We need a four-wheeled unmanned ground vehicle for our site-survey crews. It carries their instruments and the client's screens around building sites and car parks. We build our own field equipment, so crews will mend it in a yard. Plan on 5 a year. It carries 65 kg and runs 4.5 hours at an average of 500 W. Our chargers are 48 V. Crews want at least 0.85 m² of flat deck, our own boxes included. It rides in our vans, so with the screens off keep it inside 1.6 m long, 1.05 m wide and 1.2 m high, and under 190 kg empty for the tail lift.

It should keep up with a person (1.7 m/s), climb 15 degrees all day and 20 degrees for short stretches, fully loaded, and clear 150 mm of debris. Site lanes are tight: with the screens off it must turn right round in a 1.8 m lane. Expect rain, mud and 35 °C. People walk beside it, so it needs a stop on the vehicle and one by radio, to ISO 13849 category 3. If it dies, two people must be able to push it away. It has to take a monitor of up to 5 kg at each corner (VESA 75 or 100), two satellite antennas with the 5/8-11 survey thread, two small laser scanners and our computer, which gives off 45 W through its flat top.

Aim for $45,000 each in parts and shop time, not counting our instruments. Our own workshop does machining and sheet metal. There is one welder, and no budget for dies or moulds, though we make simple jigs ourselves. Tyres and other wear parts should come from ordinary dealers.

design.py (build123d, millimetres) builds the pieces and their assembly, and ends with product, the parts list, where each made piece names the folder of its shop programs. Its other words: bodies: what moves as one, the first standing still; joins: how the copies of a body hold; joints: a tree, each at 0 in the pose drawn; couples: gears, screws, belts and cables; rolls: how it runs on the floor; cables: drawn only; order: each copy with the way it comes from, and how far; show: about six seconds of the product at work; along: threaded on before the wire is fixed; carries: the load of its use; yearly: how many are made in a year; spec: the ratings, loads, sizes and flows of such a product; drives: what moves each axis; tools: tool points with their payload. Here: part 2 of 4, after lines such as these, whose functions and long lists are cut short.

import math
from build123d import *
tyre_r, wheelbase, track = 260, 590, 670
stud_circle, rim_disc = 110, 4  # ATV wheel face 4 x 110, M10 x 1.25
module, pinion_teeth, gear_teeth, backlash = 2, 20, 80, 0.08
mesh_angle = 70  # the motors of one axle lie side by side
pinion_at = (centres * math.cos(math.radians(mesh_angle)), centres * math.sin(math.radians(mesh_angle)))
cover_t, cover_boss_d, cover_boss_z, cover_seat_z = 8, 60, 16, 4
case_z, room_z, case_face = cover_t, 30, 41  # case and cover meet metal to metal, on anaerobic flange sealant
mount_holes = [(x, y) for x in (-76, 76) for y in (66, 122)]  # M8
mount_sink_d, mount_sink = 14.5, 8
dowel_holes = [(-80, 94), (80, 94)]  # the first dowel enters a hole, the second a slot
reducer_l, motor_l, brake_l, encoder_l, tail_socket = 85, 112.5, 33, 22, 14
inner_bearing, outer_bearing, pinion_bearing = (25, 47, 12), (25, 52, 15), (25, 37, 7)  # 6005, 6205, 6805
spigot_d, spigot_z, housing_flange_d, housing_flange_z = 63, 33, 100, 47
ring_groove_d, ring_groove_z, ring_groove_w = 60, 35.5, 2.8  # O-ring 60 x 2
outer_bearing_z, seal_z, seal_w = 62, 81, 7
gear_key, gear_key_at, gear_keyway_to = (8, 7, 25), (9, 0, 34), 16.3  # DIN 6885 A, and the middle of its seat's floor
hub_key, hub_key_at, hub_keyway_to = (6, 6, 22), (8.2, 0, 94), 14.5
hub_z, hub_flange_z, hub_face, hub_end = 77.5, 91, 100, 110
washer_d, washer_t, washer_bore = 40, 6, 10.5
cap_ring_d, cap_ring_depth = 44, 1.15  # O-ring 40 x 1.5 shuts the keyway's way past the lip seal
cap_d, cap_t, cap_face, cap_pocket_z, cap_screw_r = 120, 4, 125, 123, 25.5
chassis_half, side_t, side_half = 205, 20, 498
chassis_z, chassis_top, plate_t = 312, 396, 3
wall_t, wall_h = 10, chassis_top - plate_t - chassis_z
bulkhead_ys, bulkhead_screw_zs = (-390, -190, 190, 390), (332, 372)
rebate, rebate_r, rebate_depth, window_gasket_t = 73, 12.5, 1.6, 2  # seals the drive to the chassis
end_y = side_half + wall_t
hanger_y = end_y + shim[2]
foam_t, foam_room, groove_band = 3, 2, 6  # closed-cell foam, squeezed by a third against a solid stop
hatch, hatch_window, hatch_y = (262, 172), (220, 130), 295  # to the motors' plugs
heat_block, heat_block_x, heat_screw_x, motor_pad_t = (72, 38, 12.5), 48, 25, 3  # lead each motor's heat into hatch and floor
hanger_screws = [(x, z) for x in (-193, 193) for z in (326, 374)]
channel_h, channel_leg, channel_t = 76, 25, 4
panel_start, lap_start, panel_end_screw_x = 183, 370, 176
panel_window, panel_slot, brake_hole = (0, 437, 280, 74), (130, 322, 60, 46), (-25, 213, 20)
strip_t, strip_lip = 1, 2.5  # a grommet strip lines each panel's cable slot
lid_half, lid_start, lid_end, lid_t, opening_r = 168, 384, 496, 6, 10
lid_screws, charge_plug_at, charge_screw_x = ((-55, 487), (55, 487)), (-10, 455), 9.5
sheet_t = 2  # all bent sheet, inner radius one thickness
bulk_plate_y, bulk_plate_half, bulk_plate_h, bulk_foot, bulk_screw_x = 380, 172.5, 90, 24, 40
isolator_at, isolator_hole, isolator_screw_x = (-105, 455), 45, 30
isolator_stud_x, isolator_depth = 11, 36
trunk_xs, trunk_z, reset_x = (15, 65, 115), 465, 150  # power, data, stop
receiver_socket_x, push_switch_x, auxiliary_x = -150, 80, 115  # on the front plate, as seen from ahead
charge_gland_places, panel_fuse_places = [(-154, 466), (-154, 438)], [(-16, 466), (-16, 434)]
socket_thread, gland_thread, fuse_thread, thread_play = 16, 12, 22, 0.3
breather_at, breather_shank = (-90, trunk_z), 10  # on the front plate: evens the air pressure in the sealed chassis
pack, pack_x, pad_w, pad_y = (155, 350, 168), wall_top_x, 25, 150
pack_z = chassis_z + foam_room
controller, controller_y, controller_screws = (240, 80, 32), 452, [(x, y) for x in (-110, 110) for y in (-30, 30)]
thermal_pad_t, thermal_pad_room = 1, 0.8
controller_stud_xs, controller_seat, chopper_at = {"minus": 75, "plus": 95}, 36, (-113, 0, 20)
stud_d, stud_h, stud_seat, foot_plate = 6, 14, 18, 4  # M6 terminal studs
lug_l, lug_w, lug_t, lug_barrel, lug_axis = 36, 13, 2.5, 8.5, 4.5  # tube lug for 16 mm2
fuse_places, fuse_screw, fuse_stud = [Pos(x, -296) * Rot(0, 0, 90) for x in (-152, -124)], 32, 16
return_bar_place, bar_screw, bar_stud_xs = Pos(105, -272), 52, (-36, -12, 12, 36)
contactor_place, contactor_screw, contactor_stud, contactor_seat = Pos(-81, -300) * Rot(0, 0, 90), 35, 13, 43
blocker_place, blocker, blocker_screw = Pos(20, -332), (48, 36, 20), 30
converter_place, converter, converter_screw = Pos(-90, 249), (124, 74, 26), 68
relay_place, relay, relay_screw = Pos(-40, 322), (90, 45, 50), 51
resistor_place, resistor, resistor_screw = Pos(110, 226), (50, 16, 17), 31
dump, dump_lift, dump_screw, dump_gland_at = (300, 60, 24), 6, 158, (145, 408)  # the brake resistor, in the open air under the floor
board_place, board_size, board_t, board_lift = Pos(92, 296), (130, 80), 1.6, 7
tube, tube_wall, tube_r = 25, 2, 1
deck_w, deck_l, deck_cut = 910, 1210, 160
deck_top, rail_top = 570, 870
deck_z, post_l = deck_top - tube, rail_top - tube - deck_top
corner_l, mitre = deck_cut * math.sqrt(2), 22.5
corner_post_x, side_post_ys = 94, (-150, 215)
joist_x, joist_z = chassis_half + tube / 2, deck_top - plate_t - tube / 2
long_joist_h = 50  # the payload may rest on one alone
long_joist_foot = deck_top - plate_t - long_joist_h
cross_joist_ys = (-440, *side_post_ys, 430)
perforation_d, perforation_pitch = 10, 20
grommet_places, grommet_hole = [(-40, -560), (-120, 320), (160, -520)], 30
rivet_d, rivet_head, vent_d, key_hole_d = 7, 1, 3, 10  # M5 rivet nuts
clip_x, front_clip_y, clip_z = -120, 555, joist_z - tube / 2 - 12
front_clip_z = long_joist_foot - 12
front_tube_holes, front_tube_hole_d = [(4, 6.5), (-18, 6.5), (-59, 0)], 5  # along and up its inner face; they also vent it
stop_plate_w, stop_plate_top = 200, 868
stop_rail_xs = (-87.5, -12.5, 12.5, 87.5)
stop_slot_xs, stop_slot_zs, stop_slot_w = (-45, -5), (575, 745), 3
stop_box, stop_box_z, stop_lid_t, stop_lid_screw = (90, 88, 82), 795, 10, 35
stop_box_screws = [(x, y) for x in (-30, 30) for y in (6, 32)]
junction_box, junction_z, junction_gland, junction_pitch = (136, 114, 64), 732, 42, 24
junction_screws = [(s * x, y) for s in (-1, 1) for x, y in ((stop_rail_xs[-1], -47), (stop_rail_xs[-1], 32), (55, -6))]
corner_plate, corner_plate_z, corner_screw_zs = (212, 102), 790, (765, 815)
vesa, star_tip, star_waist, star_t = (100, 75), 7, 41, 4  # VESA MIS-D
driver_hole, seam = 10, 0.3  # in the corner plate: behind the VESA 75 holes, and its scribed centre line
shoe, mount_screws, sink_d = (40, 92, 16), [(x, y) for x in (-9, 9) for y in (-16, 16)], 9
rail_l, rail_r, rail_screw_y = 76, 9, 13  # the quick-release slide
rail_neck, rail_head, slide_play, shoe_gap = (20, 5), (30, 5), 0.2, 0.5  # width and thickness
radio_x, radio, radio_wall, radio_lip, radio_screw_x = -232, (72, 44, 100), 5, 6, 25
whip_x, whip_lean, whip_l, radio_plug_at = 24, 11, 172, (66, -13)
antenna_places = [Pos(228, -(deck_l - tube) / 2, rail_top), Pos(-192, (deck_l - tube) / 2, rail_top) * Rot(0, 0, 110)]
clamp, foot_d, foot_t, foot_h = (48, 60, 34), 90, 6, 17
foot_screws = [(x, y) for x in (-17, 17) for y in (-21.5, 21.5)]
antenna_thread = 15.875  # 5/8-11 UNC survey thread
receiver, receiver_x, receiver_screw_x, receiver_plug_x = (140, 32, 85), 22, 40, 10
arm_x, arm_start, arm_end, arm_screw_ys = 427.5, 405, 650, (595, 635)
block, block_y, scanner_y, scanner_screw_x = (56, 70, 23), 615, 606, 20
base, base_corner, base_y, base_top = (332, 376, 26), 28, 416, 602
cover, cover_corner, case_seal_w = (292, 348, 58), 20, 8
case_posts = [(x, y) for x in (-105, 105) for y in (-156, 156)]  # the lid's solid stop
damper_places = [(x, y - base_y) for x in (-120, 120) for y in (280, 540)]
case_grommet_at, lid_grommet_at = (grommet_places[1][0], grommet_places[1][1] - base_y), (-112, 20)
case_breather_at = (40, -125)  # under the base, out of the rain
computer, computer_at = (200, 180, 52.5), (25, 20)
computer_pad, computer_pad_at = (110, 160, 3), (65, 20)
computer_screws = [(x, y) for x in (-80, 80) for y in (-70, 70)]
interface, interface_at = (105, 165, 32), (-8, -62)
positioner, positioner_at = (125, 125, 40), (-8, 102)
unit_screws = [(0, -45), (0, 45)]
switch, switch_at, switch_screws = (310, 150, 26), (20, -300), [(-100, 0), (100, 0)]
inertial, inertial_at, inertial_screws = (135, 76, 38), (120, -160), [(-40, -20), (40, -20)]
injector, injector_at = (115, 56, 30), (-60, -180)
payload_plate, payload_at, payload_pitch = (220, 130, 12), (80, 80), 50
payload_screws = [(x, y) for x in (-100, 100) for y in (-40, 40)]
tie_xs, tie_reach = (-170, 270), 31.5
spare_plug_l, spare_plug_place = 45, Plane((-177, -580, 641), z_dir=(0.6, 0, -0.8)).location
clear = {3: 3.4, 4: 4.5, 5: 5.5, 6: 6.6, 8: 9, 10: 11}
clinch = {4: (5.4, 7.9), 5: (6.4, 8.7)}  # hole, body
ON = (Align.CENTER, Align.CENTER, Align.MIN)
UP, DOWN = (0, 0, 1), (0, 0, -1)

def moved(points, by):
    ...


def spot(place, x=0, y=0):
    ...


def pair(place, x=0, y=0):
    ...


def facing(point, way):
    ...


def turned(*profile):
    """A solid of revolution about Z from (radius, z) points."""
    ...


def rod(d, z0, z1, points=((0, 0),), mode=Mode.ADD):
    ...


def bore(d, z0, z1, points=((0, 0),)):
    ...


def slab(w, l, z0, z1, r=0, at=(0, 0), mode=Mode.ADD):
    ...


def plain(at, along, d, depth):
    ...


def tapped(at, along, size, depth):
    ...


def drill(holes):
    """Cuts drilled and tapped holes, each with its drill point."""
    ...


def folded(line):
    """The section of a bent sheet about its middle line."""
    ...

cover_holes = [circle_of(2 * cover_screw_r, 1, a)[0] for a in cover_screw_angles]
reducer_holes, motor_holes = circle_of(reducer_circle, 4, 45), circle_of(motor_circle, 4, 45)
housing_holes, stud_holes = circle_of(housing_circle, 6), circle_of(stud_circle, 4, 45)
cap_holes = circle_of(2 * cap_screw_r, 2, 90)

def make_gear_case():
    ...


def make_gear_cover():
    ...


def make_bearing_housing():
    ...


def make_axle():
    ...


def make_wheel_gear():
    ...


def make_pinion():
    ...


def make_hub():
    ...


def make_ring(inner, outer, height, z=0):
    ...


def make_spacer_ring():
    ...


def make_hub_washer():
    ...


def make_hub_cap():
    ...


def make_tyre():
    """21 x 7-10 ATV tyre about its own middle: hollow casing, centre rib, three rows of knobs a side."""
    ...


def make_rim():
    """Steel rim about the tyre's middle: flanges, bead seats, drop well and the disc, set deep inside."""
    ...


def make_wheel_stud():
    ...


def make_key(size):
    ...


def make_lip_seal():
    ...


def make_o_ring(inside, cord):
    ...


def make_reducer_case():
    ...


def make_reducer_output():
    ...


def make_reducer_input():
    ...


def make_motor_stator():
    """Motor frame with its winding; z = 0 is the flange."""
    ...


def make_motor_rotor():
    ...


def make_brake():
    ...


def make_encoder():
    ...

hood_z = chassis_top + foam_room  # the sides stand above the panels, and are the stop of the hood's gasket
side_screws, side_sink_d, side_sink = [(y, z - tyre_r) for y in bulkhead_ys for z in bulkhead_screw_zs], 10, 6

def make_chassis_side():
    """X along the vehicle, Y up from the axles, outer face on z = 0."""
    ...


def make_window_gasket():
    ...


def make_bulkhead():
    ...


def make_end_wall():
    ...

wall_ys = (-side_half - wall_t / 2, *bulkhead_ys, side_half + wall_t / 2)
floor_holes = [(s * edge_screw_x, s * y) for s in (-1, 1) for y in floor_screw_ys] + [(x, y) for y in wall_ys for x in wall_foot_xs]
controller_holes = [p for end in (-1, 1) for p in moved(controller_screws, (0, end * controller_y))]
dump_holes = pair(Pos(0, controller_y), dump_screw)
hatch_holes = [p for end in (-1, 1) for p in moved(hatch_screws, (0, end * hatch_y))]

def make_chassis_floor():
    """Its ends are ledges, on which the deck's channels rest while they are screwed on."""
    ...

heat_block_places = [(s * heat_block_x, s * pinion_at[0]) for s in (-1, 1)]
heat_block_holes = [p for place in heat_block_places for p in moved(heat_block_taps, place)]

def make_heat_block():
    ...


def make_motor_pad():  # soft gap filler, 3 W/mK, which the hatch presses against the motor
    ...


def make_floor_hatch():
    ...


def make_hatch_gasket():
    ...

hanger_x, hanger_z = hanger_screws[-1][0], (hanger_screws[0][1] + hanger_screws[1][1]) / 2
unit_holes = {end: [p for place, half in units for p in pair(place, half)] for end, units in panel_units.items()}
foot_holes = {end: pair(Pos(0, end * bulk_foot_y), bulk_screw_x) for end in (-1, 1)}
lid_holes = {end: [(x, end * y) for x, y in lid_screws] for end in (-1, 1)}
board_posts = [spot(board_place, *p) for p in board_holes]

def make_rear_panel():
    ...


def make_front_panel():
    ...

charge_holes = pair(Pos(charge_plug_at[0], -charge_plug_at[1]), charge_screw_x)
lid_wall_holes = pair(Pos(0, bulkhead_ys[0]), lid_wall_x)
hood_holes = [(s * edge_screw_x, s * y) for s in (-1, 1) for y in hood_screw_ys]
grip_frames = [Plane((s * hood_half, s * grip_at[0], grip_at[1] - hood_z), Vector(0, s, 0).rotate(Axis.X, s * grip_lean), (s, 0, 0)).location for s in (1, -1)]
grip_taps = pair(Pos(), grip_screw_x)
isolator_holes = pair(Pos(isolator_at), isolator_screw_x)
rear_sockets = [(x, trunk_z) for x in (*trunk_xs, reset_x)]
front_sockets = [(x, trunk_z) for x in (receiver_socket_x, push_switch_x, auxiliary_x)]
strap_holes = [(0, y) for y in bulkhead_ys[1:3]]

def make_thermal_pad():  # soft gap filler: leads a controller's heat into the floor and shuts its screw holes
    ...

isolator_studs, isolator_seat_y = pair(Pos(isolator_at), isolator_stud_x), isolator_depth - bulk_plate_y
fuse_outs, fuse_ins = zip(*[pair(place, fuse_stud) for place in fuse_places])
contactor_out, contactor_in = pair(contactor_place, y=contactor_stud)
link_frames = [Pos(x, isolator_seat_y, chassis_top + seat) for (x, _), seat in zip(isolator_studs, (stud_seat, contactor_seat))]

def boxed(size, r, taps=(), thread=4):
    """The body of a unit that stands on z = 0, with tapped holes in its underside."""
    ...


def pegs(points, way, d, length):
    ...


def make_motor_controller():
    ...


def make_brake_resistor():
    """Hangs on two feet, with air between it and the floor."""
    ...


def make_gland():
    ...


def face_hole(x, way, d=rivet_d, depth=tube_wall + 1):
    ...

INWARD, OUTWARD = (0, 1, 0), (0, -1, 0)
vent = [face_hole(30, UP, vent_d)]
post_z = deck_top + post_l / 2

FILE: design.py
mitred = lambda outer: outer - tube * math.tan(math.radians(mitre))
end_l, ring = mitred(deck_w - 2 * deck_cut), (mitre, -mitre)
upright_l = long_joist_foot - chassis_z - tube / 2
arm_y = (arm_start + arm_end) / 2
tubes = {  # length on the centre line, mitres, holes
    "Side tube": (mitred(deck_l - 2 * deck_cut), ring, vent),
    "Corner tube": (mitred(corner_l), ring, vent),
    "Receiver tube": (mitred(corner_l), ring, vent + [face_hole(receiver_x + s * receiver_screw_x, OUTWARD) for s in (-1, 1)]),
    "Front tube": (end_l, ring, [plain((x, tube / 2, z), OUTWARD, front_tube_hole_d, tube_wall + 1) for x, z in front_tube_holes]),
    "Rear deck tube": (end_l, ring, vent + [face_hole(x, INWARD) for x in stop_rail_xs]),
    "Rear rail tube": (end_l, ring, vent + [face_hole(x, INWARD) for x in stop_rail_xs] + [face_hole(radio_x + s * radio_screw_x, DOWN) for s in (-1, 1)]),
    "Corner post": (post_l, (0, 0), [face_hole(z - post_z, INWARD) for z in corner_screw_zs]),
    "Side post": (post_l, (0, 0), [face_hole(15 - post_l / 2, OUTWARD, vent_d)]),
    "Long joist": (deck_l - 2 * tube, (0, 0), [plain((30, 0, -long_joist_h / 2), UP, vent_d, tube_wall + 1)]),
    "Cross joist": (2 * chassis_half, (0, 0), vent),
    "Outer joist": (deck_w / 2 - 2 * tube - chassis_half, (0, 0), vent),
    "Upright": (upright_l, (45, 0), []),
    "Scanner arm": (arm_end - arm_start, (0, 0), [face_hole(y - arm_y, way, d) for y in arm_screw_ys for way, d in ((DOWN, clear[5]), (UP, key_hole_d))]),
}


def square_tube(name, height=tube):
    length, mitres, holes = tubes[name]
    start, end = (tube * math.tan(math.radians(m)) for m in mitres)
    with BuildPart() as part:
        with BuildSketch(Plane.YZ):
            RectangleRounded(tube, height, tube_r)
            Rectangle(tube - 2 * tube_wall, height - 2 * tube_wall, mode=Mode.SUBTRACT)
        extrude(amount=length / 2 + tube, both=True)
        with BuildSketch():
            Polygon((-length / 2 - start, -tube), (length / 2 - end, -tube), (length / 2 + end, tube), (start - length / 2, tube), align=None)
        extrude(amount=height, both=True, mode=Mode.INTERSECT)
        drill(holes)
    return part.part


def make_side_tube():
    return square_tube("Side tube")


def make_corner_tube():
    return square_tube("Corner tube")


def make_receiver_tube():
    return square_tube("Receiver tube")


def make_front_tube():
    return square_tube("Front tube")


def make_rear_deck_tube():
    return square_tube("Rear deck tube")


def make_rear_rail_tube():
    return square_tube("Rear rail tube")


def make_corner_post():
    return square_tube("Corner post")


def make_side_post():
    return square_tube("Side post")


def make_long_joist():
    return square_tube("Long joist", long_joist_h)


def make_cross_joist():
    return square_tube("Cross joist")


def make_outer_joist():
    return square_tube("Outer joist")


def make_upright():
    return square_tube("Upright")


def make_scanner_arm():
    return square_tube("Scanner arm")


channel_z = chassis_z + channel_h / 2
channel_holes = [plain((x, 0, z - channel_z), (0, 1, 0), clear[8], channel_t + 1) for x, z in hanger_screws]


def make_end_channel():
    """Back on y = 0, legs toward +y."""
    with BuildPart() as part:
        Box(2 * chassis_half, channel_leg, channel_h, align=(Align.CENTER, Align.MIN, Align.CENTER))
        with Locations((0, channel_t, 0)):
            Box(2 * chassis_half, channel_leg, channel_h - 2 * channel_t, align=(Align.CENTER, Align.MIN, Align.CENTER), mode=Mode.SUBTRACT)
        drill(channel_holes)
    return part.part


floor_x, floor_y = deck_w / 2 - tube, deck_l / 2 - tube  # the frame is closed round the floor, and tacked tight against it
floor_diagonal = (deck_w + deck_l) / 2 - deck_cut - tube * math.sqrt(2)
floor_outline = [(floor_diagonal - floor_y, -floor_y), (floor_x, floor_x - floor_diagonal), (floor_x, floor_diagonal - floor_x), (floor_diagonal - floor_y, floor_y)]
floor_outline += [(-x, y) for x, y in reversed(floor_outline)]
deck_unit_holes = moved(switch_screws, switch_at) + moved(inertial_screws, inertial_at) + moved(inertial_screws, injector_at)
deck_m4_holes, deck_m6_holes = deck_unit_holes + moved(payload_screws, payload_at), moved(damper_places, (0, base_y))


def perforations():
    """The grid, less the lands over the joists, at the rim and round the grommets."""
    def open_at(x, y):
        rim = min(floor_x - abs(x), floor_y - abs(y), (floor_diagonal - abs(x) - abs(y)) / math.sqrt(2))
        joists = [abs(x) - joist_x] + [y - j for j in (cross_joist_ys if abs(x) < joist_x else side_post_ys)]
        return rim > 9 and min(map(abs, joists)) > tube / 2 and all(math.dist((x, y), g) > grommet_hole for g in grommet_places)
    steps = [(k + 0.5) * perforation_pitch for k in range(-30, 30)]
    return [(x, y) for y in steps for x in steps if open_at(x, y)]


def make_deck_floor():
    holes = [(perforations(), perforation_d), (grommet_places, grommet_hole), (deck_m4_holes, clear[4]), (deck_m6_holes, clear[6])]
    with BuildPart() as part:
        sheet = Face(Wire.make_polygon(floor_outline), [Wire.make_circle(d / 2, Plane((x, y, 0))) for points, d in holes for x, y in points])
        extrude(sheet, plate_t, dir=UP, clean=False)
    return part.part


# ================================================================ plates and fittings on the deck
stop_plate_screws = [(x, z) for x in stop_rail_xs for z in (deck_top - tube / 2, rail_top - tube / 2)]
stop_plate_mounts = moved(stop_box_screws, (0, stop_box_z)) + moved(junction_screws, (0, junction_z))


def make_stop_plate():
    """Y is the height above the ground."""
    with BuildPart() as part:
        slab(stop_plate_w, stop_plate_top - deck_z, 0, plate_t, 2, (0, (stop_plate_top + deck_z) / 2))
        bore(clear[5], 0, plate_t, stop_plate_screws)
        bore(clear[4], 0, plate_t, stop_plate_mounts)
        with BuildSketch():
            with Locations(*[(x, sum(stop_slot_zs) / 2) for x in stop_slot_xs]):
                SlotOverall(stop_slot_zs[1] - stop_slot_zs[0], stop_slot_w, rotation=90)
        extrude(amount=plate_t, mode=Mode.SUBTRACT)
    return part.part


corner_screws = [(s * corner_post_x, z - corner_plate_z) for s in (-1, 1) for z in corner_screw_zs]


rail_screws, vesa_holes = pair(Pos(), y=rail_screw_y), [[(x * v / 2, y * v / 2) for x in (-1, 1) for y in (-1, 1)] for v in vesa]


def make_corner_plate():
    with BuildPart() as part:
        slab(*corner_plate, 0, plate_t, 2)
        bore(clear[5], 0, plate_t, corner_screws + rail_screws)
        bore(driver_hole, 0, plate_t, vesa_holes[1])
        slab(seam, corner_plate[1] - 2, 0, seam, mode=Mode.SUBTRACT)
    return part.part


def make_monitor_plate():
    tip, side = vesa[0] / 2, star_tip / math.sqrt(2)
    turn = lambda x, y, k: Vector(x, y).rotate(Axis.Z, 90 * k)
    with BuildPart() as part:
        with BuildSketch():
            with BuildLine():
                for k in range(4):
                    ThreePointArc(turn(tip + side, side - tip, k), turn(star_waist, 0, k), turn(tip + side, tip - side, k))
                    ThreePointArc(turn(tip + side, tip - side, k), turn(tip + side, tip + side, k), turn(tip - side, tip + side, k))
            make_face()
        extrude(amount=star_t)
        bore(clear[4], 0, star_t, vesa_holes[0] + vesa_holes[1])
        with Locations(*[(x, y, star_t) for x, y in mount_screws]):
            CounterSinkHole(clear[4] / 2, sink_d / 2, counter_sink_angle=90)
    return part.part


# Star and shoe are screwed to the monitor on the bench, and then slide down over the rail; the knob screws the shoe to the rail's top.
rail_t = rail_neck[1] + rail_head[1]
rail_tap = [tapped((0, rail_l / 2, rail_t / 2), (0, -1, 0), 5, 14)]
knob_hole = [plain((0, shoe[1] / 2, rail_t / 2 - shoe_gap), (0, -1, 0), clear[5], (shoe[1] - rail_l) / 2 + 2)]
slot_lip, slot_floor = rail_neck[1] - shoe_gap - slide_play, rail_t - shoe_gap + slide_play
slot_l = shoe[1] + 2 * rail_r  # it runs out at the bottom
slot_at = (0, (rail_l - slot_l) / 2)


def make_mount_rail():
    with BuildPart() as part:
        slab(rail_neck[0], rail_l, 0, rail_neck[1], rail_r)
        slab(rail_head[0], rail_l, rail_neck[1], rail_t, rail_r)
        bore(5, 0, rail_t, rail_screws)
        drill(rail_tap)
    return part.part


def make_mount_shoe():
    with BuildPart() as part:
        boxed(shoe, 3)
        for (width, _), start in ((rail_neck, 0), (rail_head, slot_lip)):
            slab(width + 2 * slide_play, slot_l, start, slot_floor, rail_r, slot_at, Mode.SUBTRACT)
        bore(4, slot_floor, shoe[2], mount_screws)
        drill(knob_hole)
    return part.part


radio_y, radio_floor = -radio[1] / 2 - 8, 2 - radio[2]
radio_base_screws, radio_ear_t = [(-20, 0), (20, 0)], 12


def make_radio_holder():
    """Origin on the rail's outer top edge; a cup below, a ring above, a lip on the rail and an ear for the plug."""
    w, depth = radio[0] + 2 * radio_wall, -radio_y + radio[1] / 2 + radio_wall
    with BuildPart() as part:
        slab(w, depth, radio_floor - radio_wall, radio_lip, 3, (0, -depth / 2))
        slab(w, tube + 5, 0, radio_lip, at=(0, (tube - 5) / 2))
        slab(42, 20, -radio_ear_t, 0, 3, (radio_plug_at[0] - 11, radio_plug_at[1]))
        slab(radio[0] + 0.8, radio[1] + 0.8, radio_floor, radio_lip, 4, (0, radio_y), Mode.SUBTRACT)
        slab(w, 24, radio_floor + 20, -15, at=(0, 12 - depth), mode=Mode.SUBTRACT)
        bore(clear[5], 0, radio_lip, pair(Pos(0, tube / 2), radio_screw_x))
        bore(clear[4], radio_floor - radio_wall, radio_floor, moved(radio_base_screws, (0, radio_y)))
        bore(12.5, -radio_ear_t, 0, [radio_plug_at])
    return part.part


def make_antenna_clamp():
    """Presses its liner against the rail from below; z = 0 is the rail's top."""
    with BuildPart() as part:
        slab(clamp[0], clamp[1], -clamp[2], 0, 2)
        slab(clamp[0], tube + 0.4, -tube - foam_room, 0, mode=Mode.SUBTRACT)
        bore(5, -12, 0, foot_screws)
    return part.part


def make_clamp_liner():
    with BuildPart() as part:
        slab(clamp[0] - 2, tube - 1, 0, foam_t, 2)
    return part.part


def make_antenna_foot():
    with BuildPart() as part:
        rod(foot_d, 0, foot_t)
        rod(44, foot_t, foot_h)
        with BuildSketch(Plane.XZ):
            Polygon((2 - foot_d / 2, foot_t), (foot_d / 2 - 2, foot_t), (20, foot_h), (-20, foot_h), align=None)
        rib = extrude(amount=3, both=True)
        add(Rot(0, 0, 90) * rib)
        with BuildSketch():
            RegularPolygon(12.1, 6, major_radius=False)  # holds the head of the 5/8-11 bolt
        extrude(amount=10.5, mode=Mode.SUBTRACT)
        bore(16.5, 0, foot_h)
        bore(clear[4], 0, foot_t, foot_screws)
    return part.part


block_taps = [tapped((0, y - block_y, 0), UP, 5, 12) for y in arm_screw_ys]
scanner_holes = pair(Pos(0, scanner_y - block_y), scanner_screw_x)


def make_scanner_block():
    with BuildPart() as part:
        boxed(block, 3)
        drill(block_taps)
        bore(clear[3], 0, block[2], scanner_holes)
    return part.part


payload_grid = [((i - 1.5) * payload_pitch, (j - 0.5) * payload_pitch) for i in range(4) for j in range(2)]  # M6


def make_payload_plate():
    with BuildPart() as part:
        boxed(payload_plate, 6)
        bore(6, 0, payload_plate[2], payload_grid)
        bore(4, 0, payload_plate[2], payload_screws)
    return part.part


# The computer's case: base and cover are plates with a wall of two bent halves, welded tight all round.
base_wall_h, case_wall_h = base[2] - sheet_t, cover[2] - plate_t - foam_room
lid_unit_holes = moved(unit_screws, interface_at) + moved(unit_screws, positioner_at)


def half_octagon(size, corner, inset):
    """The right half of a case's outline, from the rear to the front."""
    x, y, cut = size[0] / 2 - inset, size[1] / 2 - inset, corner - inset * (2 - math.sqrt(2))
    return [(0, -y), (x - cut, -y), (x, cut - y), (x, y - cut), (x - cut, y), (0, y)]


def octagon(size, corner, inset, height, mode=Mode.ADD):
    right = half_octagon(size, corner, inset)[1:-1]
    with BuildSketch() as outline:
        Polygon(*right, *[(-x, -y) for x, y in right], align=None)
        fillet(outline.vertices(), 2 * sheet_t)
    extrude(outline.sketch, height, mode=mode)


def case_wall(size, corner, height):
    with BuildPart() as part:
        extrude(folded(half_octagon(size, corner, sheet_t / 2)), height, dir=UP)
    return part.part


def make_base_wall():
    return case_wall(base, base_corner, base_wall_h)


def make_case_wall():
    return case_wall(cover, cover_corner, case_wall_h)


def make_case_base():
    with BuildPart() as part:
        octagon(base, base_corner, 0, sheet_t)
        bore(clear[6], 0, sheet_t, damper_places)
        bore(clear[4], 0, sheet_t, case_posts + moved(computer_screws, computer_at))
        bore(grommet_hole, 0, sheet_t, [case_grommet_at])
        bore(gland_thread + thread_play, 0, sheet_t, [case_breather_at])
    return part.part


def make_case_cover():
    with BuildPart() as part:
        octagon(cover, cover_corner, 0, plate_t)
        bore(clear[4], 0, plate_t, case_posts + lid_unit_holes)
        bore(grommet_hole, 0, plate_t, [lid_grommet_at])
    return part.part


def make_case_seal():
    with BuildPart() as part:
        octagon(cover, cover_corner, (sheet_t - case_seal_w) / 2, foam_t)
        octagon(cover, cover_corner, (sheet_t + case_seal_w) / 2, foam_t, Mode.SUBTRACT)
    return part.part


def make_computer_pad():  # soft gap filler, 3 W/mK: the computer's 45 W pass into the lid with a drop of 2 K
    with BuildPart() as part:
        boxed(computer_pad, 3)
    return part.part


# ================================================================ bought units on the deck
stop_lid_holes = [(x * stop_lid_screw, y * stop_lid_screw) for x in (-1, 1) for y in (-1, 1)]
stop_lid_z = stop_box[2] - stop_lid_t


def make_stop_box():
    with BuildPart() as part:
        slab(*stop_box[:2], 0, stop_lid_z, 6)
        slab(stop_box[0] - 6, stop_box[1] - 6, 10, stop_lid_z, 3, mode=Mode.SUBTRACT)
        rod(16, 10, stop_lid_z, stop_lid_holes)
        bore(4, stop_lid_z - 12, stop_lid_z, stop_lid_holes)
        bore(4, 0, 8, stop_box_screws)
        pegs([(0, -stop_box[1] / 2, 42)], (0, -1, 0), 14, 10)  # cable gland
    return part.part


def make_stop_lid():
    with BuildPart() as part:
        slab(*stop_box[:2], 0, stop_lid_t, 6)
        fillet(part.edges().group_by(Axis.Z)[-1], 2)
        bore(clear[4], 0, stop_lid_t, stop_lid_holes)
        bore(11, stop_lid_t - 3, stop_lid_t, stop_lid_holes)
        bore(22.3, 0, stop_lid_t)  # IEC 60947-5-1 22 mm mounting hole
    return part.part


def make_stop_button():
    with BuildPart() as part:
        add(turned((0, -stop_lid_t), (11, -stop_lid_t), (11, 0), (14.5, 0), (14.5, 9), (11, 9), (11, 14), (20, 15), (20, 21), (17, 25), (10, 27.5), (0, 28)))
        slab(30, 40, -stop_lid_t - 42, -stop_lid_t, 2)  # two break contacts
    return part.part


def make_junction_box():
    with BuildPart() as part:
        boxed(junction_box, 6)
        slab(stop_plate_w - 6, junction_box[1] - 4, 0, 9, 4)  # mounting flange
        bore(4, 0, 8, junction_screws)
        slab(junction_box[0] + 3, junction_box[1] + 3, junction_box[2] - 14, junction_box[2], 7)
        pegs([(k * junction_pitch, -junction_box[1] / 2, junction_gland) for k in range(-2, 3)], (0, -1, 0), 15, 12)
    return part.part


def make_radio():
    with BuildPart() as part:
        boxed(radio, 4, radio_base_screws)
        rod(14, radio[2], radio[2] + 8, pair(Pos(), whip_x))
    return part.part


def make_radio_socket():
    return turned((0, 0), (5, 0), (5, 6), (4, 6), (4, 16), (0, 16))


def make_whip():
    with BuildPart() as part:
        rod(13, 0, 8)
        with Locations(Pos(0, 0, 8)):
            Sphere(6)
        add(Pos(0, 0, 8) * Rot(0, whip_lean, 0) * turned((0, 0), (5.5, 0), (6.5, 12), (6.5, 35), (5.5, 40), (5, whip_l - 2), (3.5, whip_l), (0, whip_l)))
    return part.part


def make_radio_plug():
    return turned((0, -34), (4, -34), (5, -22), (6, -22), (6, 0), (10, 0), (11, 8), (11, 30), (7, 42), (3.5, 50), (0, 50))


def make_disc_antenna():
    with BuildPart() as part:
        with BuildSketch(Plane.XZ):
            with BuildLine():
                Polyline((0, 67), (0, 0), (26, 0), (34, 8), (44, 26), (70, 32), (76, 35), (76, 40))
                Spline((76, 40), (62, 52), (35, 63), (0, 67), tangents=((-0.5, 1), (-1, 0)))
            make_face()
        revolve(axis=Axis.Z)
        bore(antenna_thread, 0, 20)
        pegs([(-28, 0, 11)], (-1, 0, 0), 13, 30)  # TNC plug
    return part.part


def make_antenna_bolt():
    with BuildPart() as part:
        with BuildSketch():
            RegularPolygon(11.9, 6, major_radius=False)
        extrude(amount=10)
        rod(antenna_thread, -22, 0)
    return part.part


def make_stop_receiver():
    """Back on y = 0, top on z = 0."""
    screws = [(s * receiver_screw_x, receiver[1], -tube / 2) for s in (-1, 1)]
    with BuildPart() as part:
        slab(receiver[0], receiver[1], -receiver[2], 0, 3, (0, receiver[1] / 2))
        drill([plain(p, OUTWARD, clear[5], receiver[1]) for p in screws])
        with Locations(*[facing(p, (0, -1, 0)) for p in screws]):
            Cylinder(6, receiver[1] - 4, align=ON, mode=Mode.SUBTRACT)
        add(Pos(receiver_plug_x, receiver[1] / 2, -receiver[2]) * turned((0, 0), (12, 0), (12, -30), (9, -34), (9, -62), (5, -92), (0, -92)))
    return part.part


def make_scanner():
    with BuildPart() as part:
        slab(50, 50, 0, 20, 4)
        add(turned((0, 20), (24, 20), (24, 30), (20, 32), (22.5, 56), (0, 56)))
        bore(3, 0, 9, pair(Pos(), scanner_screw_x))
    return part.part


def make_scanner_cap():
    return turned((0, 0), (23.5, 0), (25, 3), (25, 11), (23, 14), (0, 14))


def make_tube_plug():
    with BuildPart() as part:
        slab(tube, tube, 0, 5, 2)
        slab(tube - 2 * tube_wall + 0.06, tube - 2 * tube_wall + 0.06, -10, 0, 2)
    return part.part


def unit(size, r, taps, sockets=(), edge=1.5):
    """A cased unit with sockets on its left side."""
    with BuildPart() as part:
        boxed(size, r, taps)
        chamfer(part.edges().group_by(Axis.Z)[-1], edge)
        if sockets:
            pegs([(-size[0] / 2, y, size[2] / 2) for y in sockets], (-1, 0, 0), 12, 10)
    return part.part


def make_case_post():
    h = cover[2] - plate_t
    with BuildPart() as part:
        with BuildSketch():
            RegularPolygon(4, 6, major_radius=False)
        extrude(amount=h)
        bore(4, 0, 10)
        bore(4, h - 10, h)
    return part.part


def make_spare_plug():
    return turned((0, 0), (3.5, 0), (5, 12), (8, 16), (8, spare_plug_l - 8), (7, spare_plug_l - 8), (7, spare_plug_l), (0, spare_plug_l))


def make_end_cap(size):
    with BuildPart() as part:
        slab(size[0], 3, 0, size[2], at=(0, -size[1] / 2 - 1.5))
    return part.part


def make_damper():
    h = base_top - sheet_t - deck_top
    with BuildPart() as part:
        rod(25, 0, h)
        bore(6, 0, 9)
        bore(6, h - 9, h)
    return part.part


def make_grommet(hole, t):
    r = hole / 2
    return turned((r - 3, -2), (r + 1.5, -2), (r + 2, 0), (r, 0), (r, t), (r + 3, t), (r + 2, t + 2), (r - 3, t + 2))


def make_slot_grommet():
    w, l = panel_slot[2:]
    with BuildPart() as part:
        slab(w + 2 * strip_lip, l + 2 * strip_lip, -strip_t, plate_t + strip_t, opening_r + strip_lip)
        slab(w + 2 * strip_lip, l + 2 * strip_lip, 0, plate_t, mode=Mode.SUBTRACT)
        slab(w, l, 0, plate_t, opening_r)
        slab(w - 2 * strip_t, l - 2 * strip_t, -strip_t, plate_t + strip_t, opening_r - strip_t, mode=Mode.SUBTRACT)
    return part.part


def make_cable_tie():
    with BuildPart() as part:
        with BuildSketch(Plane.YZ):
            with Locations((tie_reach / 2, -tube / 2)):
                RectangleRounded(tie_reach + 2, tube + 2, 1)
                Rectangle(tie_reach, tube, mode=Mode.SUBTRACT)
        extrude(amount=2.5, both=True)
    return part.part


# ================================================================ standard parts
def screw(name):
    """From its catalogue name; z = 0 is the face that bears, the shank points down."""
    kind, size = name.split()
    d, length = map(float, size.lstrip("M").split("x"))
    if kind == "ISO10642":  # z = 0 is the head's top
        return turned((0, -length), (0.38 * d, -length), (d / 2, 0.12 * d - length), (d / 2, -0.62 * d), (1.12 * d, 0), (0.3 * d, 0), (0.3 * d, -0.4 * d), (0, -0.4 * d))
    head_d, head_h = {"ISO4762": ({3: 5.5, 4: 7, 5: 8.5, 6: 10, 8: 13}.get(d), d), "ISO7380": ({3: 5.7, 4: 7.6, 5: 9.5, 6: 10.5, 8: 14}.get(d), 0.55 * d),
                      "ISO7045": (8, 3.1), "ISO4017": (16, 6.4)}[kind]
    r = head_d / 2
    crown = [(r, 0.9 * head_h), (0.9 * r, head_h)] if kind in ("ISO4762", "ISO4017") else [(r, 0.2 * head_h), (0.85 * r, 0.6 * head_h), (0.5 * r, head_h)]
    with BuildPart() as part:
        add(turned((0, -length), (0.38 * d, -length), (d / 2, 0.12 * d - length), (d / 2, 0), (r, 0), *crown, (0, head_h)))
        with BuildSketch():
            RegularPolygon(r if kind == "ISO4017" else 0.28 * d, 6, major_radius=False)
        if kind == "ISO4017":
            extrude(amount=head_h)
        else:
            add(Pos(0, 0, head_h / 2) * extrude(amount=head_h, mode=Mode.PRIVATE), mode=Mode.SUBTRACT)
    return part.part


def nut(d, flats, height):
    with BuildPart() as part:
        with BuildSketch():
            RegularPolygon(flats / 2, 6, major_radius=False)
            Circle(d / 2, mode=Mode.SUBTRACT)
        extrude(amount=height)
    return part.part


def clinch_nut(d):
    hole, body = clinch[d]
    return turned((d / 2, -0.9), (hole / 2, -0.9), (hole / 2, 0), (body / 2, 0), (body / 2, 2), (d / 2, 2))


def make_rivet_nut():  # z = 0 is the tube's face; the bulge that setting raises behind the wall is left off
    return turned((2.5, -12), (rivet_d / 2, -12), (rivet_d / 2, 0), (5, 0), (5, rivet_head), (2.7, rivet_head), (2.7, -5), (2.5, -5))


def make_cable_clip():
    with BuildPart() as part:
        add(make_ring(16, 19, 5, -2.5))
        with Locations((0, 10.5, 0)):
            Box(19, 3, 19)
    return part.part


def bearing_ring(size, outer):
    # The balls are one torus on the outer ring, which runs in the inner ring's groove
    d, outside, width = size
    split, ball = d + 0.32 * (outside - d), 0.24 * (outside - d)
    with BuildPart() as part:
        add(make_ring(split + 0.5, outside, width) if outer else make_ring(d, split, width))
        with Locations((0, 0, width / 2)):
            Torus((d + outside) / 4, ball / 2 + (0 if outer else 0.05), mode=Mode.ADD if outer else Mode.SUBTRACT)
    return part.part


def make_mount_knob():
    return turned((0, -20), (2.5, -20), (2.5, 0), (4.5, 0), (4.5, 9), (7.5, 10), (7.5, 15), (6.5, 16), (0, 16))


# ================================================================ where each copy lies
wheels = {"rear left": (-1, -1), "front left": (-1, 1), "front right": (1, 1), "rear right": (1, -1)}
drive_frames = [Plane((s * chassis_half, e * wheelbase / 2, tyre_r), (0, s, 0), (s, 0, 0)).location for s, e in wheels.values()]
keyed, motor_axis = Rot(0, 0, mesh_angle), Pos(pinion_at)
pinion_frame = motor_axis * Rot(0, 0, mesh_angle + 180 / pinion_teeth)
tail_z = -reducer_l - motor_l


def heads(points, z, way=UP, frame=Location()):
    return [frame * facing((x, y, z), way) for x, y in points]


along = lambda z: [keyed * Pos(0, 0, z)]
in_drive = {
    "Gear case": [Pos()], "Gear cover": [Pos()], "Bearing housing": [Pos()],
    "Window gasket": [motor_axis * Pos(0, 0, -(rebate_depth + window_gasket_t) / 2)],
    "Dowel": heads(dowel_holes, case_z + 10 - 30),
    "Cover screw": heads(cover_holes, 0, DOWN),
    "Mount bolt": heads(mount_holes, case_face - mount_sink),
    "Housing screw": heads(housing_holes, housing_flange_z),
    "O-ring": along(ring_groove_z + ring_groove_w / 2), "Lip seal": along(seal_z),
    "Cover bearing outer": along(cover_seat_z), "Cover bearing inner": along(cover_seat_z),
    "Wheel bearing outer": along(outer_bearing_z), "Wheel bearing inner": along(outer_bearing_z),
    "Pinion bearing outer": [motor_axis * Pos(0, 0, room_z)], "Pinion bearing inner": [motor_axis * Pos(0, 0, room_z)],
    "Axle": [keyed], "Wheel gear": [keyed], "Hub": [keyed], "Hub cap": [keyed],
    "Spacer ring": along(cover_boss_z),
    "Key": [keyed * Pos(gear_key_at)], "Hub key": [keyed * Pos(hub_key_at)],
    "Wheel stud": heads(stud_holes, hub_flange_z, frame=keyed),
    "Wheel nut": heads(stud_holes, hub_face + rim_disc, frame=keyed),
    "Hub washer": along(hub_end), "Hub bolt": along(hub_end + washer_t),
    "Cap ring": along(hub_end + cap_ring_depth / 2), "Cap screw": heads(cap_holes, cap_face, frame=keyed),
    "Rim": along(track / 2 - chassis_half), "Tyre": along(track / 2 - chassis_half),
    "Pinion": [pinion_frame], "Reducer output": [pinion_frame], "Reducer case": [motor_axis], "Reducer input": [motor_axis],
    "Reducer screw": heads(reducer_holes, cover_t, frame=motor_axis),
    "Motor screw": heads(motor_holes, -reducer_l - 8, DOWN, motor_axis),
    "Motor stator": [motor_axis * Pos(0, 0, -reducer_l)], "Motor rotor": [motor_axis * Pos(0, 0, -reducer_l)],
    "Brake": [motor_axis * Pos(0, 0, tail_z)], "Brake disc": [motor_axis * Pos(0, 0, tail_z - 7.5)],
    "Encoder": [motor_axis * Pos(0, 0, tail_z - brake_l)], "Encoder disc": [motor_axis * Pos(0, 0, tail_z - brake_l - 12)],
}
places = {name: [frame * p for frame in drive_frames for p in local] for name, local in in_drive.items()}

ends = [Rot(0, 0, 0), Rot(0, 0, 180)]  # rear, front
side_frames = [Plane((s * chassis_half, 0, tyre_r), (0, s, 0), (s, 0, 0)).location for s in (-1, 1)]
upright_at = lambda y, z=0: Pos(0, y, z) * Rot(90, 0, 0)  # X across, Y up, Z to the rear
top = Pos(0, 0, chassis_top)
panel_z = chassis_top - plate_t
bulk_face = upright_at(-bulk_plate_y)
front_face = ends[1] * bulk_face
hatch_frames = [Pos(0, end * hatch_y, chassis_z - plate_t) for end in (-1, 1)]
controller_frames = [end * Pos(0, -controller_y, chassis_z + thermal_pad_room) for end in ends]
dump_frame = Pos(0, controller_y, chassis_z - plate_t) * Rot(180, 0, 0)
on_stud = lambda point, seat, angle=0: top * Pos(*point, seat) * Rot(0, 0, angle)
lugs = {**{f"{axle} controller {pole}": frame * Pos(x, 0, controller_seat) * Rot(0, 0, 60)
           for axle, frame in zip(("rear", "front"), controller_frames) for pole, x in controller_stud_xs.items()},
        **{f"{side} fuse": on_stud(p, stud_seat, 45) for side, p in zip(("left", "right"), fuse_ins)},
        **{f"return {name}": on_stud(spot(return_bar_place, x), stud_seat, angle)
           for x, (name, angle) in zip(bar_stud_xs, (("front", 90), ("left", 90), ("right", 90), ("rear", -90)))},
        "contactor front": on_stud(contactor_out, contactor_seat + lug_t, 90), "contactor rear": on_stud(contactor_out, contactor_seat)}
places |= {
    "Chassis side": side_frames,
    "Bulkhead": [upright_at(y + wall_t / 2, chassis_z) for y in bulkhead_ys],
    "End wall": [end * upright_at(-side_half, chassis_z) for end in ends],
    "Bulkhead screw": [p for frame in side_frames for p in heads(side_screws, -side_sink, frame=frame)],
    "Chassis floor": [Pos(0, 0, chassis_z - plate_t)],
    "Floor screw": heads(floor_holes, chassis_z - plate_t, DOWN),
    "Floor hatch": [Pos(0, end * hatch_y, chassis_z - plate_t - lid_t) for end in (-1, 1)],
    "Hatch gasket": [Pos(0, end * hatch_y, chassis_z - plate_t - foam_room) for end in (-1, 1)],
    "Hatch nut": heads(hatch_holes, chassis_z), "Hatch screw": heads(hatch_holes, chassis_z - plate_t - lid_t, DOWN),
    "Thermal pad": [end * Pos(0, -controller_y, chassis_z) for end in ends],
    "Heat block": [frame * Pos(p) for frame in hatch_frames for p in heat_block_places],
    "Motor pad": [frame * Pos(*p, heat_block[2]) for frame in hatch_frames for p in heat_block_places],
    "Heat screw": [p for frame in hatch_frames for p in heads(heat_block_holes, -lid_t, DOWN, frame)],
    "Motor controller": controller_frames,
    "Brake resistor": [dump_frame], "Resistor nut": heads(dump_holes, chassis_z), "Resistor screw": heads(dump_holes, chassis_z - plate_t - foot_plate, DOWN),
    "Resistor gland": heads([dump_gland_at], chassis_z - plate_t, DOWN),
    "Gland nut": heads([dump_gland_at], chassis_z) + heads(charge_gland_places, -sheet_t, DOWN, bulk_face),
    "Controller screw": heads(controller_holes, chassis_z - plate_t, DOWN),
    "Rear panel": [Pos(0, 0, panel_z)], "Front panel": [Pos(0, 0, panel_z)],
    "Panel nut": heads(unit_holes[-1] + foot_holes[-1] + unit_holes[1] + foot_holes[1], panel_z, DOWN),
    "Lid nut": heads(lid_holes[-1] + lid_holes[1], panel_z, DOWN),
    "Panel grommet": [end * Pos(brake_hole[0], -brake_hole[1], panel_z) for end in ends],
    "Slot grommet": [end * Pos(panel_slot[0], -panel_slot[1], panel_z) for end in ends],
    "Panel screw": [p for end in ends for p in heads(pair(Pos(0, wall_ys[0]), panel_end_screw_x), chassis_top, frame=end)],
    "Unit screw": heads(unit_holes[-1] + unit_holes[1], chassis_top + foot_plate),
    "Foot screw": heads(foot_holes[-1] + foot_holes[1], chassis_top + sheet_t),
    "Pack fuse": [top * p for p in fuse_places], "Return bar": [top * return_bar_place], "Contactor": [top * contactor_place],
    "Charge blocker": [top * blocker_place], "Converter": [top * converter_place],
    "Safety relay": [top * relay_place], "Precharge resistor": [top * resistor_place],
    "Fuse link": link_frames[:1], "Contactor link": link_frames[1:], "Cable lug": list(lugs.values()),
    "Terminal nut": ([lug * Pos(0, 0, lug_t) for lug in list(lugs.values())[:-1]] + [on_stud(p, stud_seat + sheet_t) for p in fuse_outs]
                     + [on_stud(contactor_in, contactor_seat + sheet_t)] + heads(isolator_studs, -isolator_depth - sheet_t, DOWN, bulk_face)),
    "Board post": heads(board_posts, panel_z), "Stop board": [top * board_place * Pos(0, 0, board_lift)],
    "Stop buffer": [top * board_place * Pos(0, 0, board_lift + board_t)],
    "Board screw": heads(board_posts, chassis_top + board_lift + board_t),
    "Connector plate": [top * Pos(0, -bulk_plate_y)], "Front plate": [ends[1] * top * Pos(0, -bulk_plate_y)],
    "Isolator": [bulk_face * Pos(isolator_at)], "Isolator screw": heads(isolator_holes, foot_plate, frame=bulk_face),
    "Isolator nut": heads(isolator_holes, -sheet_t, DOWN, bulk_face),
    **{f"{name} {half}": [face * Pos(p)] for half in ("socket", "plug")
       for name, face, p in (*zip(("Trunk", "Data", "Stop"), 3 * [bulk_face], rear_sockets), ("Receiver", front_face, front_sockets[0]))},
    "Reset button": [bulk_face * Pos(reset_x, trunk_z)],
    "Push switch": [front_face * Pos(push_switch_x, trunk_z)], "Auxiliary socket": [front_face * Pos(auxiliary_x, trunk_z)],
    "Socket nut": heads(rear_sockets, -sheet_t, DOWN, bulk_face) + heads(front_sockets, -sheet_t, DOWN, front_face),
    "Charge gland": heads(charge_gland_places, 0, frame=bulk_face),

    "Converter fuse": [bulk_face * Pos(panel_fuse_places[0])], "Charge fuse": [bulk_face * Pos(panel_fuse_places[1])],
    "Fuse nut": heads(panel_fuse_places, -sheet_t, DOWN, bulk_face),
    "End lid": [end * top for end in ends],
    "Lid gasket": [end * Pos(0, -panel_window[1], chassis_top + foam_room - foam_t) for end in ends],
    "Lid screw": [p for end in ends for p in heads(lid_holes[-1], chassis_top + lid_t, frame=end)],
    "Lid wall screw": [p for end in ends for p in heads(lid_wall_holes, chassis_top + lid_t, frame=end)],
    "Charge plug": [Pos(charge_plug_at[0], -charge_plug_at[1], chassis_top + lid_t)],
    "Charge screw": heads(charge_holes, chassis_top + lid_t + 15),
    "Blanking screw": heads(charge_holes, chassis_top + lid_t, frame=ends[1]),  # the front lid carries no charging plug
    "Battery tray": [Pos(0, 0, chassis_z)], "Battery pad": [Pos(s * pack_x, e * pad_y, chassis_z) for s in (-1, 1) for e in (-1, 1)],
    "Battery pack": [Pos(s * pack_x, 0, pack_z) for s in (-1, 1)], "Battery strap": [top * Pos(s * pack_x, 0) for s in (-1, 1)],
    "Strap screw": [p for s in (-1, 1) for p in heads(moved(strap_holes, (s * pack_x, 0)), chassis_top + sheet_t)],
    "Hood gasket": [end * top for end in reversed(ends)],
    "Hood end seal": [end * upright_at(-bulk_plate_y, chassis_top) for end in ends],
    "Hood": [Pos(0, 0, hood_z)], "Hood screw": heads(hood_holes, hood_z + sheet_t),
    "Hood grip": [Pos(0, 0, hood_z) * frame for frame in grip_frames],
    "Grip screw": [p for frame in grip_frames for p in heads(grip_taps, -sheet_t, DOWN, Pos(0, 0, hood_z) * frame)],
}

# Each edge of the deck has a frame in the middle of its outer face, with -Y outward.
rear_edge, front_edge = (end * Pos(0, -deck_l / 2) for end in ends)
side_edges = [Pos(s * deck_w / 2, 0) * Rot(0, 0, 90 * s) for s in (-1, 1)]
corner_edges = [Pos(sx * (deck_w - deck_cut) / 2, sy * (deck_l - deck_cut) / 2) * Rot(0, 0, 45 + 90 * k)
                for k, (sx, sy) in enumerate(((1, -1), (1, 1), (-1, 1), (-1, -1)))]
low, high = Pos(0, tube / 2, deck_top - tube / 2), Pos(0, tube / 2, rail_top - tube / 2)
post = lambda x: Pos(x, tube / 2, post_z) * Rot(0, -90, 0)
lengthwise = Rot(0, 0, 90)
stop_face = upright_at(-deck_l / 2 - rivet_head)
corner_faces = [edge * upright_at(-rivet_head, corner_plate_z) for edge in corner_edges]
stop_frame = stop_face * Pos(0, stop_box_z, plate_t)
radio_frame = Pos(radio_x, -deck_l / 2, rail_top + rivet_head)
radio_top = radio_frame * Pos(0, radio_y, radio_floor + radio[2])
receiver_frame = corner_edges[1] * Pos(receiver_x, tube + rivet_head, rail_top)
block_frames = [Pos(s * arm_x, block_y, deck_z) for s in (-1, 1)]
deck, under_deck = Pos(0, 0, deck_top), deck_top - plate_t
case_frame = Pos(0, base_y, base_top)
lid_frame = case_frame * Pos(0, 0, cover[2])
shoe_z = plate_t + shoe_gap
on_corners = lambda local: [face * p for face in corner_faces for p in local]
places |= {
    "Side tube": [edge * level for level in (low, high) for edge in side_edges],
    "Corner tube": [edge * low for edge in corner_edges] + [edge * high for edge in corner_edges if edge is not corner_edges[1]],
    "Receiver tube": [corner_edges[1] * high], "Front tube": [front_edge * low, front_edge * high],
    "Rear deck tube": [rear_edge * low], "Rear rail tube": [rear_edge * high],
    "Corner post": [edge * post(s * corner_post_x) for edge in corner_edges for s in (-1, 1)],
    "Side post": [edge * post(s * y) for s, edge in zip((-1, 1), side_edges) for y in side_post_ys],
    "Long joist": [Pos(s * joist_x, 0, long_joist_foot + long_joist_h / 2) * lengthwise for s in (-1, 1)],
    "Cross joist": [Pos(0, y, joist_z) for y in cross_joist_ys],
    "Outer joist": [Pos(s * (joist_x + tube / 2 + tubes["Outer joist"][0] / 2), y, joist_z) for s in (-1, 1) for y in side_post_ys],
    "Upright": [Plane((s * joist_x, e * (hanger_y + tube / 2), long_joist_foot - upright_l / 2), UP, (0, s, 0)).location for e in (-1, 1) for s in (-1, 1)],
    "End channel": [end * Pos(0, hanger_y, channel_z) for end in reversed(ends)],
    "Hanger shim": [end * upright_at(-end_y, hanger_z) * Pos(s * hanger_x, 0) for end in ends for s in (-1, 1)],
    "Hanger screw": [p for end in ends for p in heads(hanger_screws, channel_t, frame=end * upright_at(-hanger_y))],
    "Rivet nut": (heads(stop_plate_screws, -rivet_head, frame=stop_face) + on_corners(heads(corner_screws, -rivet_head))
                  + heads(pair(Pos(0, tube / 2), radio_screw_x), -rivet_head, frame=radio_frame)
                  + [receiver_frame * facing((s * receiver_screw_x, -rivet_head, -tube / 2), INWARD) for s in (-1, 1)]),
    "Cable clip": [upright_at(y, clip_z) * Pos(clip_x, 0) for y in cross_joist_ys[:3]] + [Pos(joist_x, front_clip_y, front_clip_z) * lengthwise * upright_at(0)],
    "Deck floor": [Pos(0, 0, under_deck)],
    "Scanner arm": [Pos(s * arm_x, arm_y, deck_z - tube / 2) * lengthwise for s in (-1, 1)],
    "Tube plug": [facing((s * arm_x, y, deck_z - tube / 2), way) for s in (-1, 1) for y, way in ((arm_start, OUTWARD), (arm_end, INWARD))],
    "Scanner block": block_frames,
    "Block screw": heads([(s * arm_x, y) for s in (-1, 1) for y in arm_screw_ys], deck_z - tube_wall, DOWN),
    "Scanner": [f * Pos(0, scanner_y - block_y, block[2]) for f in block_frames],
    "Scanner cap": [f * Pos(0, scanner_y - block_y, block[2] + 56) for f in block_frames],
    "Scanner screw": [p for f in block_frames for p in heads(scanner_holes, 0, DOWN, f)],
    "Stop plate": [stop_face], "Plate screw": heads(stop_plate_screws, plate_t, frame=stop_face),
    "Stop box": [stop_frame], "Stop lid": [stop_frame * Pos(0, 0, stop_lid_z)], "Stop button": [stop_frame * Pos(0, 0, stop_box[2])],
    "Stop lid screw": heads(stop_lid_holes, stop_box[2] - 3, frame=stop_frame),
    "Stop box screw": heads(stop_box_screws, -plate_t, DOWN, stop_frame),
    "Junction box": [stop_face * Pos(0, junction_z) * Rot(0, 180, 0)],
    "Junction screw": heads(moved(junction_screws, (0, junction_z)), plate_t, frame=stop_face),
    "Corner plate": corner_faces, "Corner screw": on_corners(heads(corner_screws, plate_t)),
    "Mount rail": on_corners([Pos(0, 0, plate_t)]), "Rail screw": on_corners(heads(rail_screws, 0, DOWN)),
    "Mount shoe": on_corners([Pos(0, 0, shoe_z)]), "Monitor plate": on_corners([Pos(0, 0, shoe_z + shoe[2])]),
    "Mount screw": on_corners(heads(mount_screws, shoe_z + shoe[2] + star_t)),
    "Mount knob": on_corners([facing((0, shoe[1] / 2, plate_t + rail_t / 2), (0, 1, 0))]),
    "Radio holder": [radio_frame], "Holder screw": heads(pair(Pos(0, tube / 2), radio_screw_x), radio_lip, frame=radio_frame),
    "Radio": [radio_frame * Pos(0, radio_y, radio_floor)], "Radio socket": [radio_top],
    "Whip": [radio_top * end * Pos(whip_x, 0, 8) for end in ends], "Radio plug": [radio_frame * Pos(radio_plug_at)],
    "Plug nut": heads([radio_plug_at], -radio_ear_t, DOWN, radio_frame),
    "Radio screw": heads(moved(radio_base_screws, (0, radio_y)), radio_floor - radio_wall, DOWN, radio_frame),
    "Antenna clamp": [Pos(p.position) for p in antenna_places], "Antenna foot": [Pos(p.position) for p in antenna_places],
    "Clamp liner": [Pos(p.position) * Pos(0, 0, -tube - foam_room) for p in antenna_places],
    "Clamp insert": [q for p in antenna_places for q in heads(foot_screws, 0, frame=Pos(p.position))],
    "Clamp screw": [q for p in antenna_places for q in heads(foot_screws, foot_t, frame=Pos(p.position))],
    "Antenna bolt": [Pos(p.position) * Pos(0, 0, 10.5) * Rot(180, 0, 0) for p in antenna_places],
    "Disc antenna": [p * Pos(0, 0, foot_h) for p in antenna_places],
    "Stop receiver": [receiver_frame],
    "Receiver screw": [receiver_frame * facing((s * receiver_screw_x, 4, -tube / 2), (0, 1, 0)) for s in (-1, 1)],
    "Network switch": [deck * Pos(switch_at)], "Inertial unit": [deck * Pos(inertial_at)], "Radio supply": [deck * Pos(injector_at)],
    "Deck screw": heads(deck_unit_holes, under_deck, DOWN),
    "Payload plate": [deck * Pos(payload_at)], "Payload screw": heads(moved(payload_screws, payload_at), under_deck, DOWN),
    "Damper": heads(moved(damper_places, (0, base_y)), deck_top),
    "Damper screw": heads(moved(damper_places, (0, base_y)), under_deck, DOWN) + heads(damper_places, 0, frame=case_frame),
    "Case base": [case_frame * Pos(0, 0, -sheet_t)], "Base wall": [case_frame * end * Pos(0, 0, -base[2]) for end in ends],
    "Case cover": [lid_frame * Pos(0, 0, -plate_t)], "Case wall": [case_frame * end * Pos(0, 0, foam_room) for end in ends],
    "Case seal": [case_frame], "Case post": heads(case_posts, 0, frame=case_frame),
    "Case screw": heads(case_posts, -sheet_t, DOWN, case_frame) + heads(case_posts, 0, frame=lid_frame),
    "Computer pad": [case_frame * Pos(*computer_pad_at, computer[2])],
    "Computer": [case_frame * Pos(computer_at)], "Computer screw": heads(moved(computer_screws, computer_at), -sheet_t, DOWN, case_frame),
    "Drive interface": [lid_frame * Pos(interface_at)], "Interface face": [lid_frame * Pos(interface_at)],
    "Positioning receiver": [lid_frame * Pos(positioner_at)], "Positioning face": [lid_frame * Pos(positioner_at)],
    "Lid unit screw": heads(lid_unit_holes, -plate_t, DOWN, lid_frame),
    "Deck grommet": heads(grommet_places, under_deck) + [lid_frame * Pos(*lid_grommet_at, -plate_t)],
    "Case grommet": [case_frame * Pos(*case_grommet_at, -sheet_t)],
    "Breather": heads([breather_at], 0, frame=front_face) + heads([case_breather_at], -sheet_t, DOWN, case_frame),
    "Breather nut": heads([breather_at], -sheet_t, DOWN, front_face) + heads([case_breather_at], 0, frame=case_frame),
    "Cable tie": [Pos(x, -deck_l / 2, deck_top) for x in tie_xs], "Spare plug": [spare_plug_place],
}

screws = {
    "Cover screw": "ISO7380 M4x20", "Mount bolt": "ISO4762 M8x45", "Housing screw": "ISO4762 M6x16", "Hub bolt": "ISO4017 M10x25",
    "Cap screw": "ISO7380 M4x25", "Reducer screw": "ISO7380 M5x16", "Motor screw": "ISO4762 M5x16", "Bulkhead screw": "ISO4762 M5x25",
    "Floor screw": "ISO7380 M5x12", "Controller screw": "ISO7380 M4x10", "Panel screw": "ISO7380 M5x12", "Unit screw": "ISO4762 M4x10",
    "Foot screw": "ISO7380 M4x8", "Board screw": "ISO7380 M3x6", "Isolator screw": "ISO7380 M4x10", "Lid screw": "ISO7380 M5x12",
    "Lid wall screw": "ISO7380 M5x16", "Hatch screw": "ISO7380 M4x12", "Heat screw": "ISO7380 M4x16", "Resistor screw": "ISO7380 M4x10",
    "Grip screw": "ISO7380 M4x8", "Charge screw": "ISO7380 M3x20", "Strap screw": "ISO7380 M5x16", "Hood screw": "ISO7380 M5x10", "Hanger screw": "ISO7380 M8x30",
    "Block screw": "ISO4762 M5x12", "Scanner screw": "ISO4762 M3x30", "Plate screw": "ISO7380 M5x16", "Stop lid screw": "ISO7045 M4x16",
    "Stop box screw": "ISO7380 M4x10", "Junction screw": "ISO7380 M4x10", "Corner screw": "ISO7380 M5x16", "Mount screw": "ISO10642 M4x10",
    "Holder screw": "ISO7380 M5x20", "Radio screw": "ISO7380 M4x12", "Clamp screw": "ISO4762 M4x12", "Receiver screw": "ISO7380 M5x16",
    "Deck screw": "ISO7380 M4x10", "Payload screw": "ISO7380 M4x12", "Damper screw": "ISO7380 M6x10", "Case screw": "ISO7380 M4x10",
    "Computer screw": "ISO7380 M4x8", "Lid unit screw": "ISO7380 M4x10", "Rail screw": "ISO7380 M5x12", "Blanking screw": "ISO7380 M3x6",
}


def set_out(name, shape=None):
    shape = screw(screws[name]) if shape is None else shape
    return [place * shape for place in places[name]]


if __name__ == "__main__":
    assembly = Compound(children=[
        *set_out("Chassis floor", make_chassis_floor()),  # Chassis floor
        *set_out("Gear case", make_gear_case()),  # Gear case
        *set_out("Gear cover", make_gear_cover()),  # Gear cover
        *set_out("Bearing housing", make_bearing_housing()),  # Bearing housing
        *set_out("Window gasket", make_window_gasket()),  # Window gasket
        *set_out("Dowel", turned((0, 0), (2.4, 0), (3, 0.6), (3, 29.4), (2.4, 30), (0, 30))),  # Dowel
        *set_out("Cover screw"),  # Cover screw
        *set_out("Mount bolt"),  # Mount bolt
        *set_out("Housing screw"),  # Housing screw
        *set_out("O-ring", make_o_ring(ring_groove_d, 2)),  # O-ring
        *set_out("Cap ring", make_o_ring(washer_d, 1.5)),  # Cap ring
        *set_out("Lip seal", make_lip_seal()),  # Lip seal
        *set_out("Cover bearing outer", bearing_ring(inner_bearing, outer=True)),  # Cover bearing outer
        *set_out("Cover bearing inner", bearing_ring(inner_bearing, outer=False)),  # Cover bearing inner
        *set_out("Wheel bearing outer", bearing_ring(outer_bearing, outer=True)),  # Wheel bearing outer
        *set_out("Wheel bearing inner", bearing_ring(outer_bearing, outer=False)),  # Wheel bearing inner
        *set_out("Pinion bearing outer", bearing_ring(pinion_bearing, outer=True)),  # Pinion bearing outer
        *set_out("Pinion bearing inner", bearing_ring(pinion_bearing, outer=False)),  # Pinion bearing inner
        *set_out("Axle", make_axle()),  # Axle
        *set_out("Wheel gear", make_wheel_gear()),  # Wheel gear
        *set_out("Hub", make_hub()),  # Hub
        *set_out("Hub cap", make_hub_cap()),  # Hub cap
        *set_out("Spacer ring", make_spacer_ring()),  # Spacer ring
        *set_out("Key", make_key(gear_key)),  # Key
        *set_out("Hub key", make_key(hub_key)),  # Hub key
        *set_out("Wheel stud", make_wheel_stud()),  # Wheel stud
        *set_out("Wheel nut", nut(10, 16, 11.4)),  # Wheel nut
        *set_out("Hub washer", make_hub_washer()),  # Hub washer
        *set_out("Hub bolt"),  # Hub bolt
        *set_out("Cap screw"),  # Cap screw
        *set_out("Rim", make_rim()),  # Rim
        *set_out("Tyre", make_tyre()),  # Tyre
        *set_out("Pinion", make_pinion()),  # Pinion
        *set_out("Reducer output", make_reducer_output()),  # Reducer output
        *set_out("Reducer case", make_reducer_case()),  # Reducer case
        *set_out("Reducer input", make_reducer_input()),  # Reducer input
        *set_out("Reducer screw"),  # Reducer screw
        *set_out("Motor screw"),  # Motor screw
        *set_out("Motor stator", make_motor_stator()),  # Motor stator
        *set_out("Motor rotor", make_motor_rotor()),  # Motor rotor
        *set_out("Brake", make_brake()),  # Brake
        *set_out("Brake disc", make_ring(10, 44, 3)),  # Brake disc
        *set_out("Encoder", make_encoder()),  # Encoder
        *set_out("Encoder disc", make_ring(10, 34, 2)),  # Encoder disc
        *set_out("Chassis side", make_chassis_side()),  # Chassis side
        *set_out("Bulkhead", make_bulkhead()),  # Bulkhead
        *set_out("End wall", make_end_wall()),  # End wall
        *set_out("Bulkhead screw"),  # Bulkhead screw
        *set_out("Floor screw"),  # Floor screw
        *set_out("Floor hatch", make_floor_hatch()),  # Floor hatch
        *set_out("Hatch gasket", make_hatch_gasket()),  # Hatch gasket
        *set_out("Hatch nut", clinch_nut(4)),  # Hatch nut
        *set_out("Hatch screw"),  # Hatch screw
        *set_out("Heat block", make_heat_block()),  # Heat block
        *set_out("Motor pad", make_motor_pad()),  # Motor pad
        *set_out("Heat screw"),  # Heat screw
        *set_out("Motor controller", make_motor_controller()),  # Motor controller
        *set_out("Thermal pad", make_thermal_pad()),  # Thermal pad
        *set_out("Controller screw"),  # Controller screw
        *set_out("Brake resistor", make_brake_resistor()),  # Brake resistor
        *set_out("Resistor nut", clinch_nut(4)),  # Resistor nut
        *set_out("Resistor screw"),  # Resistor screw
        *set_out("Resistor gland", make_gland()),  # Resistor gland
        *set_out("Gland nut", nut(gland_thread, 18, 6)),  # Gland nut
        *set_out("Rear panel", make_rear_panel()),  # Rear panel
        *set_out("Front panel", make_front_panel()),  # Front panel
        *set_out("Panel nut", clinch_nut(4)),  # Panel nut
        *set_out("Lid nut", clinch_nut(5)),  # Lid nut
        *set_out("Panel grommet", make_grommet(brake_hole[2], plate_t)),  # Panel grommet
        *set_out("Slot grommet", make_slot_grommet()),  # Slot grommet
        *set_out("Panel screw"),  # Panel screw
        *set_out("Unit screw"),  # Unit screw
        *set_out("Foot screw"),  # Foot screw
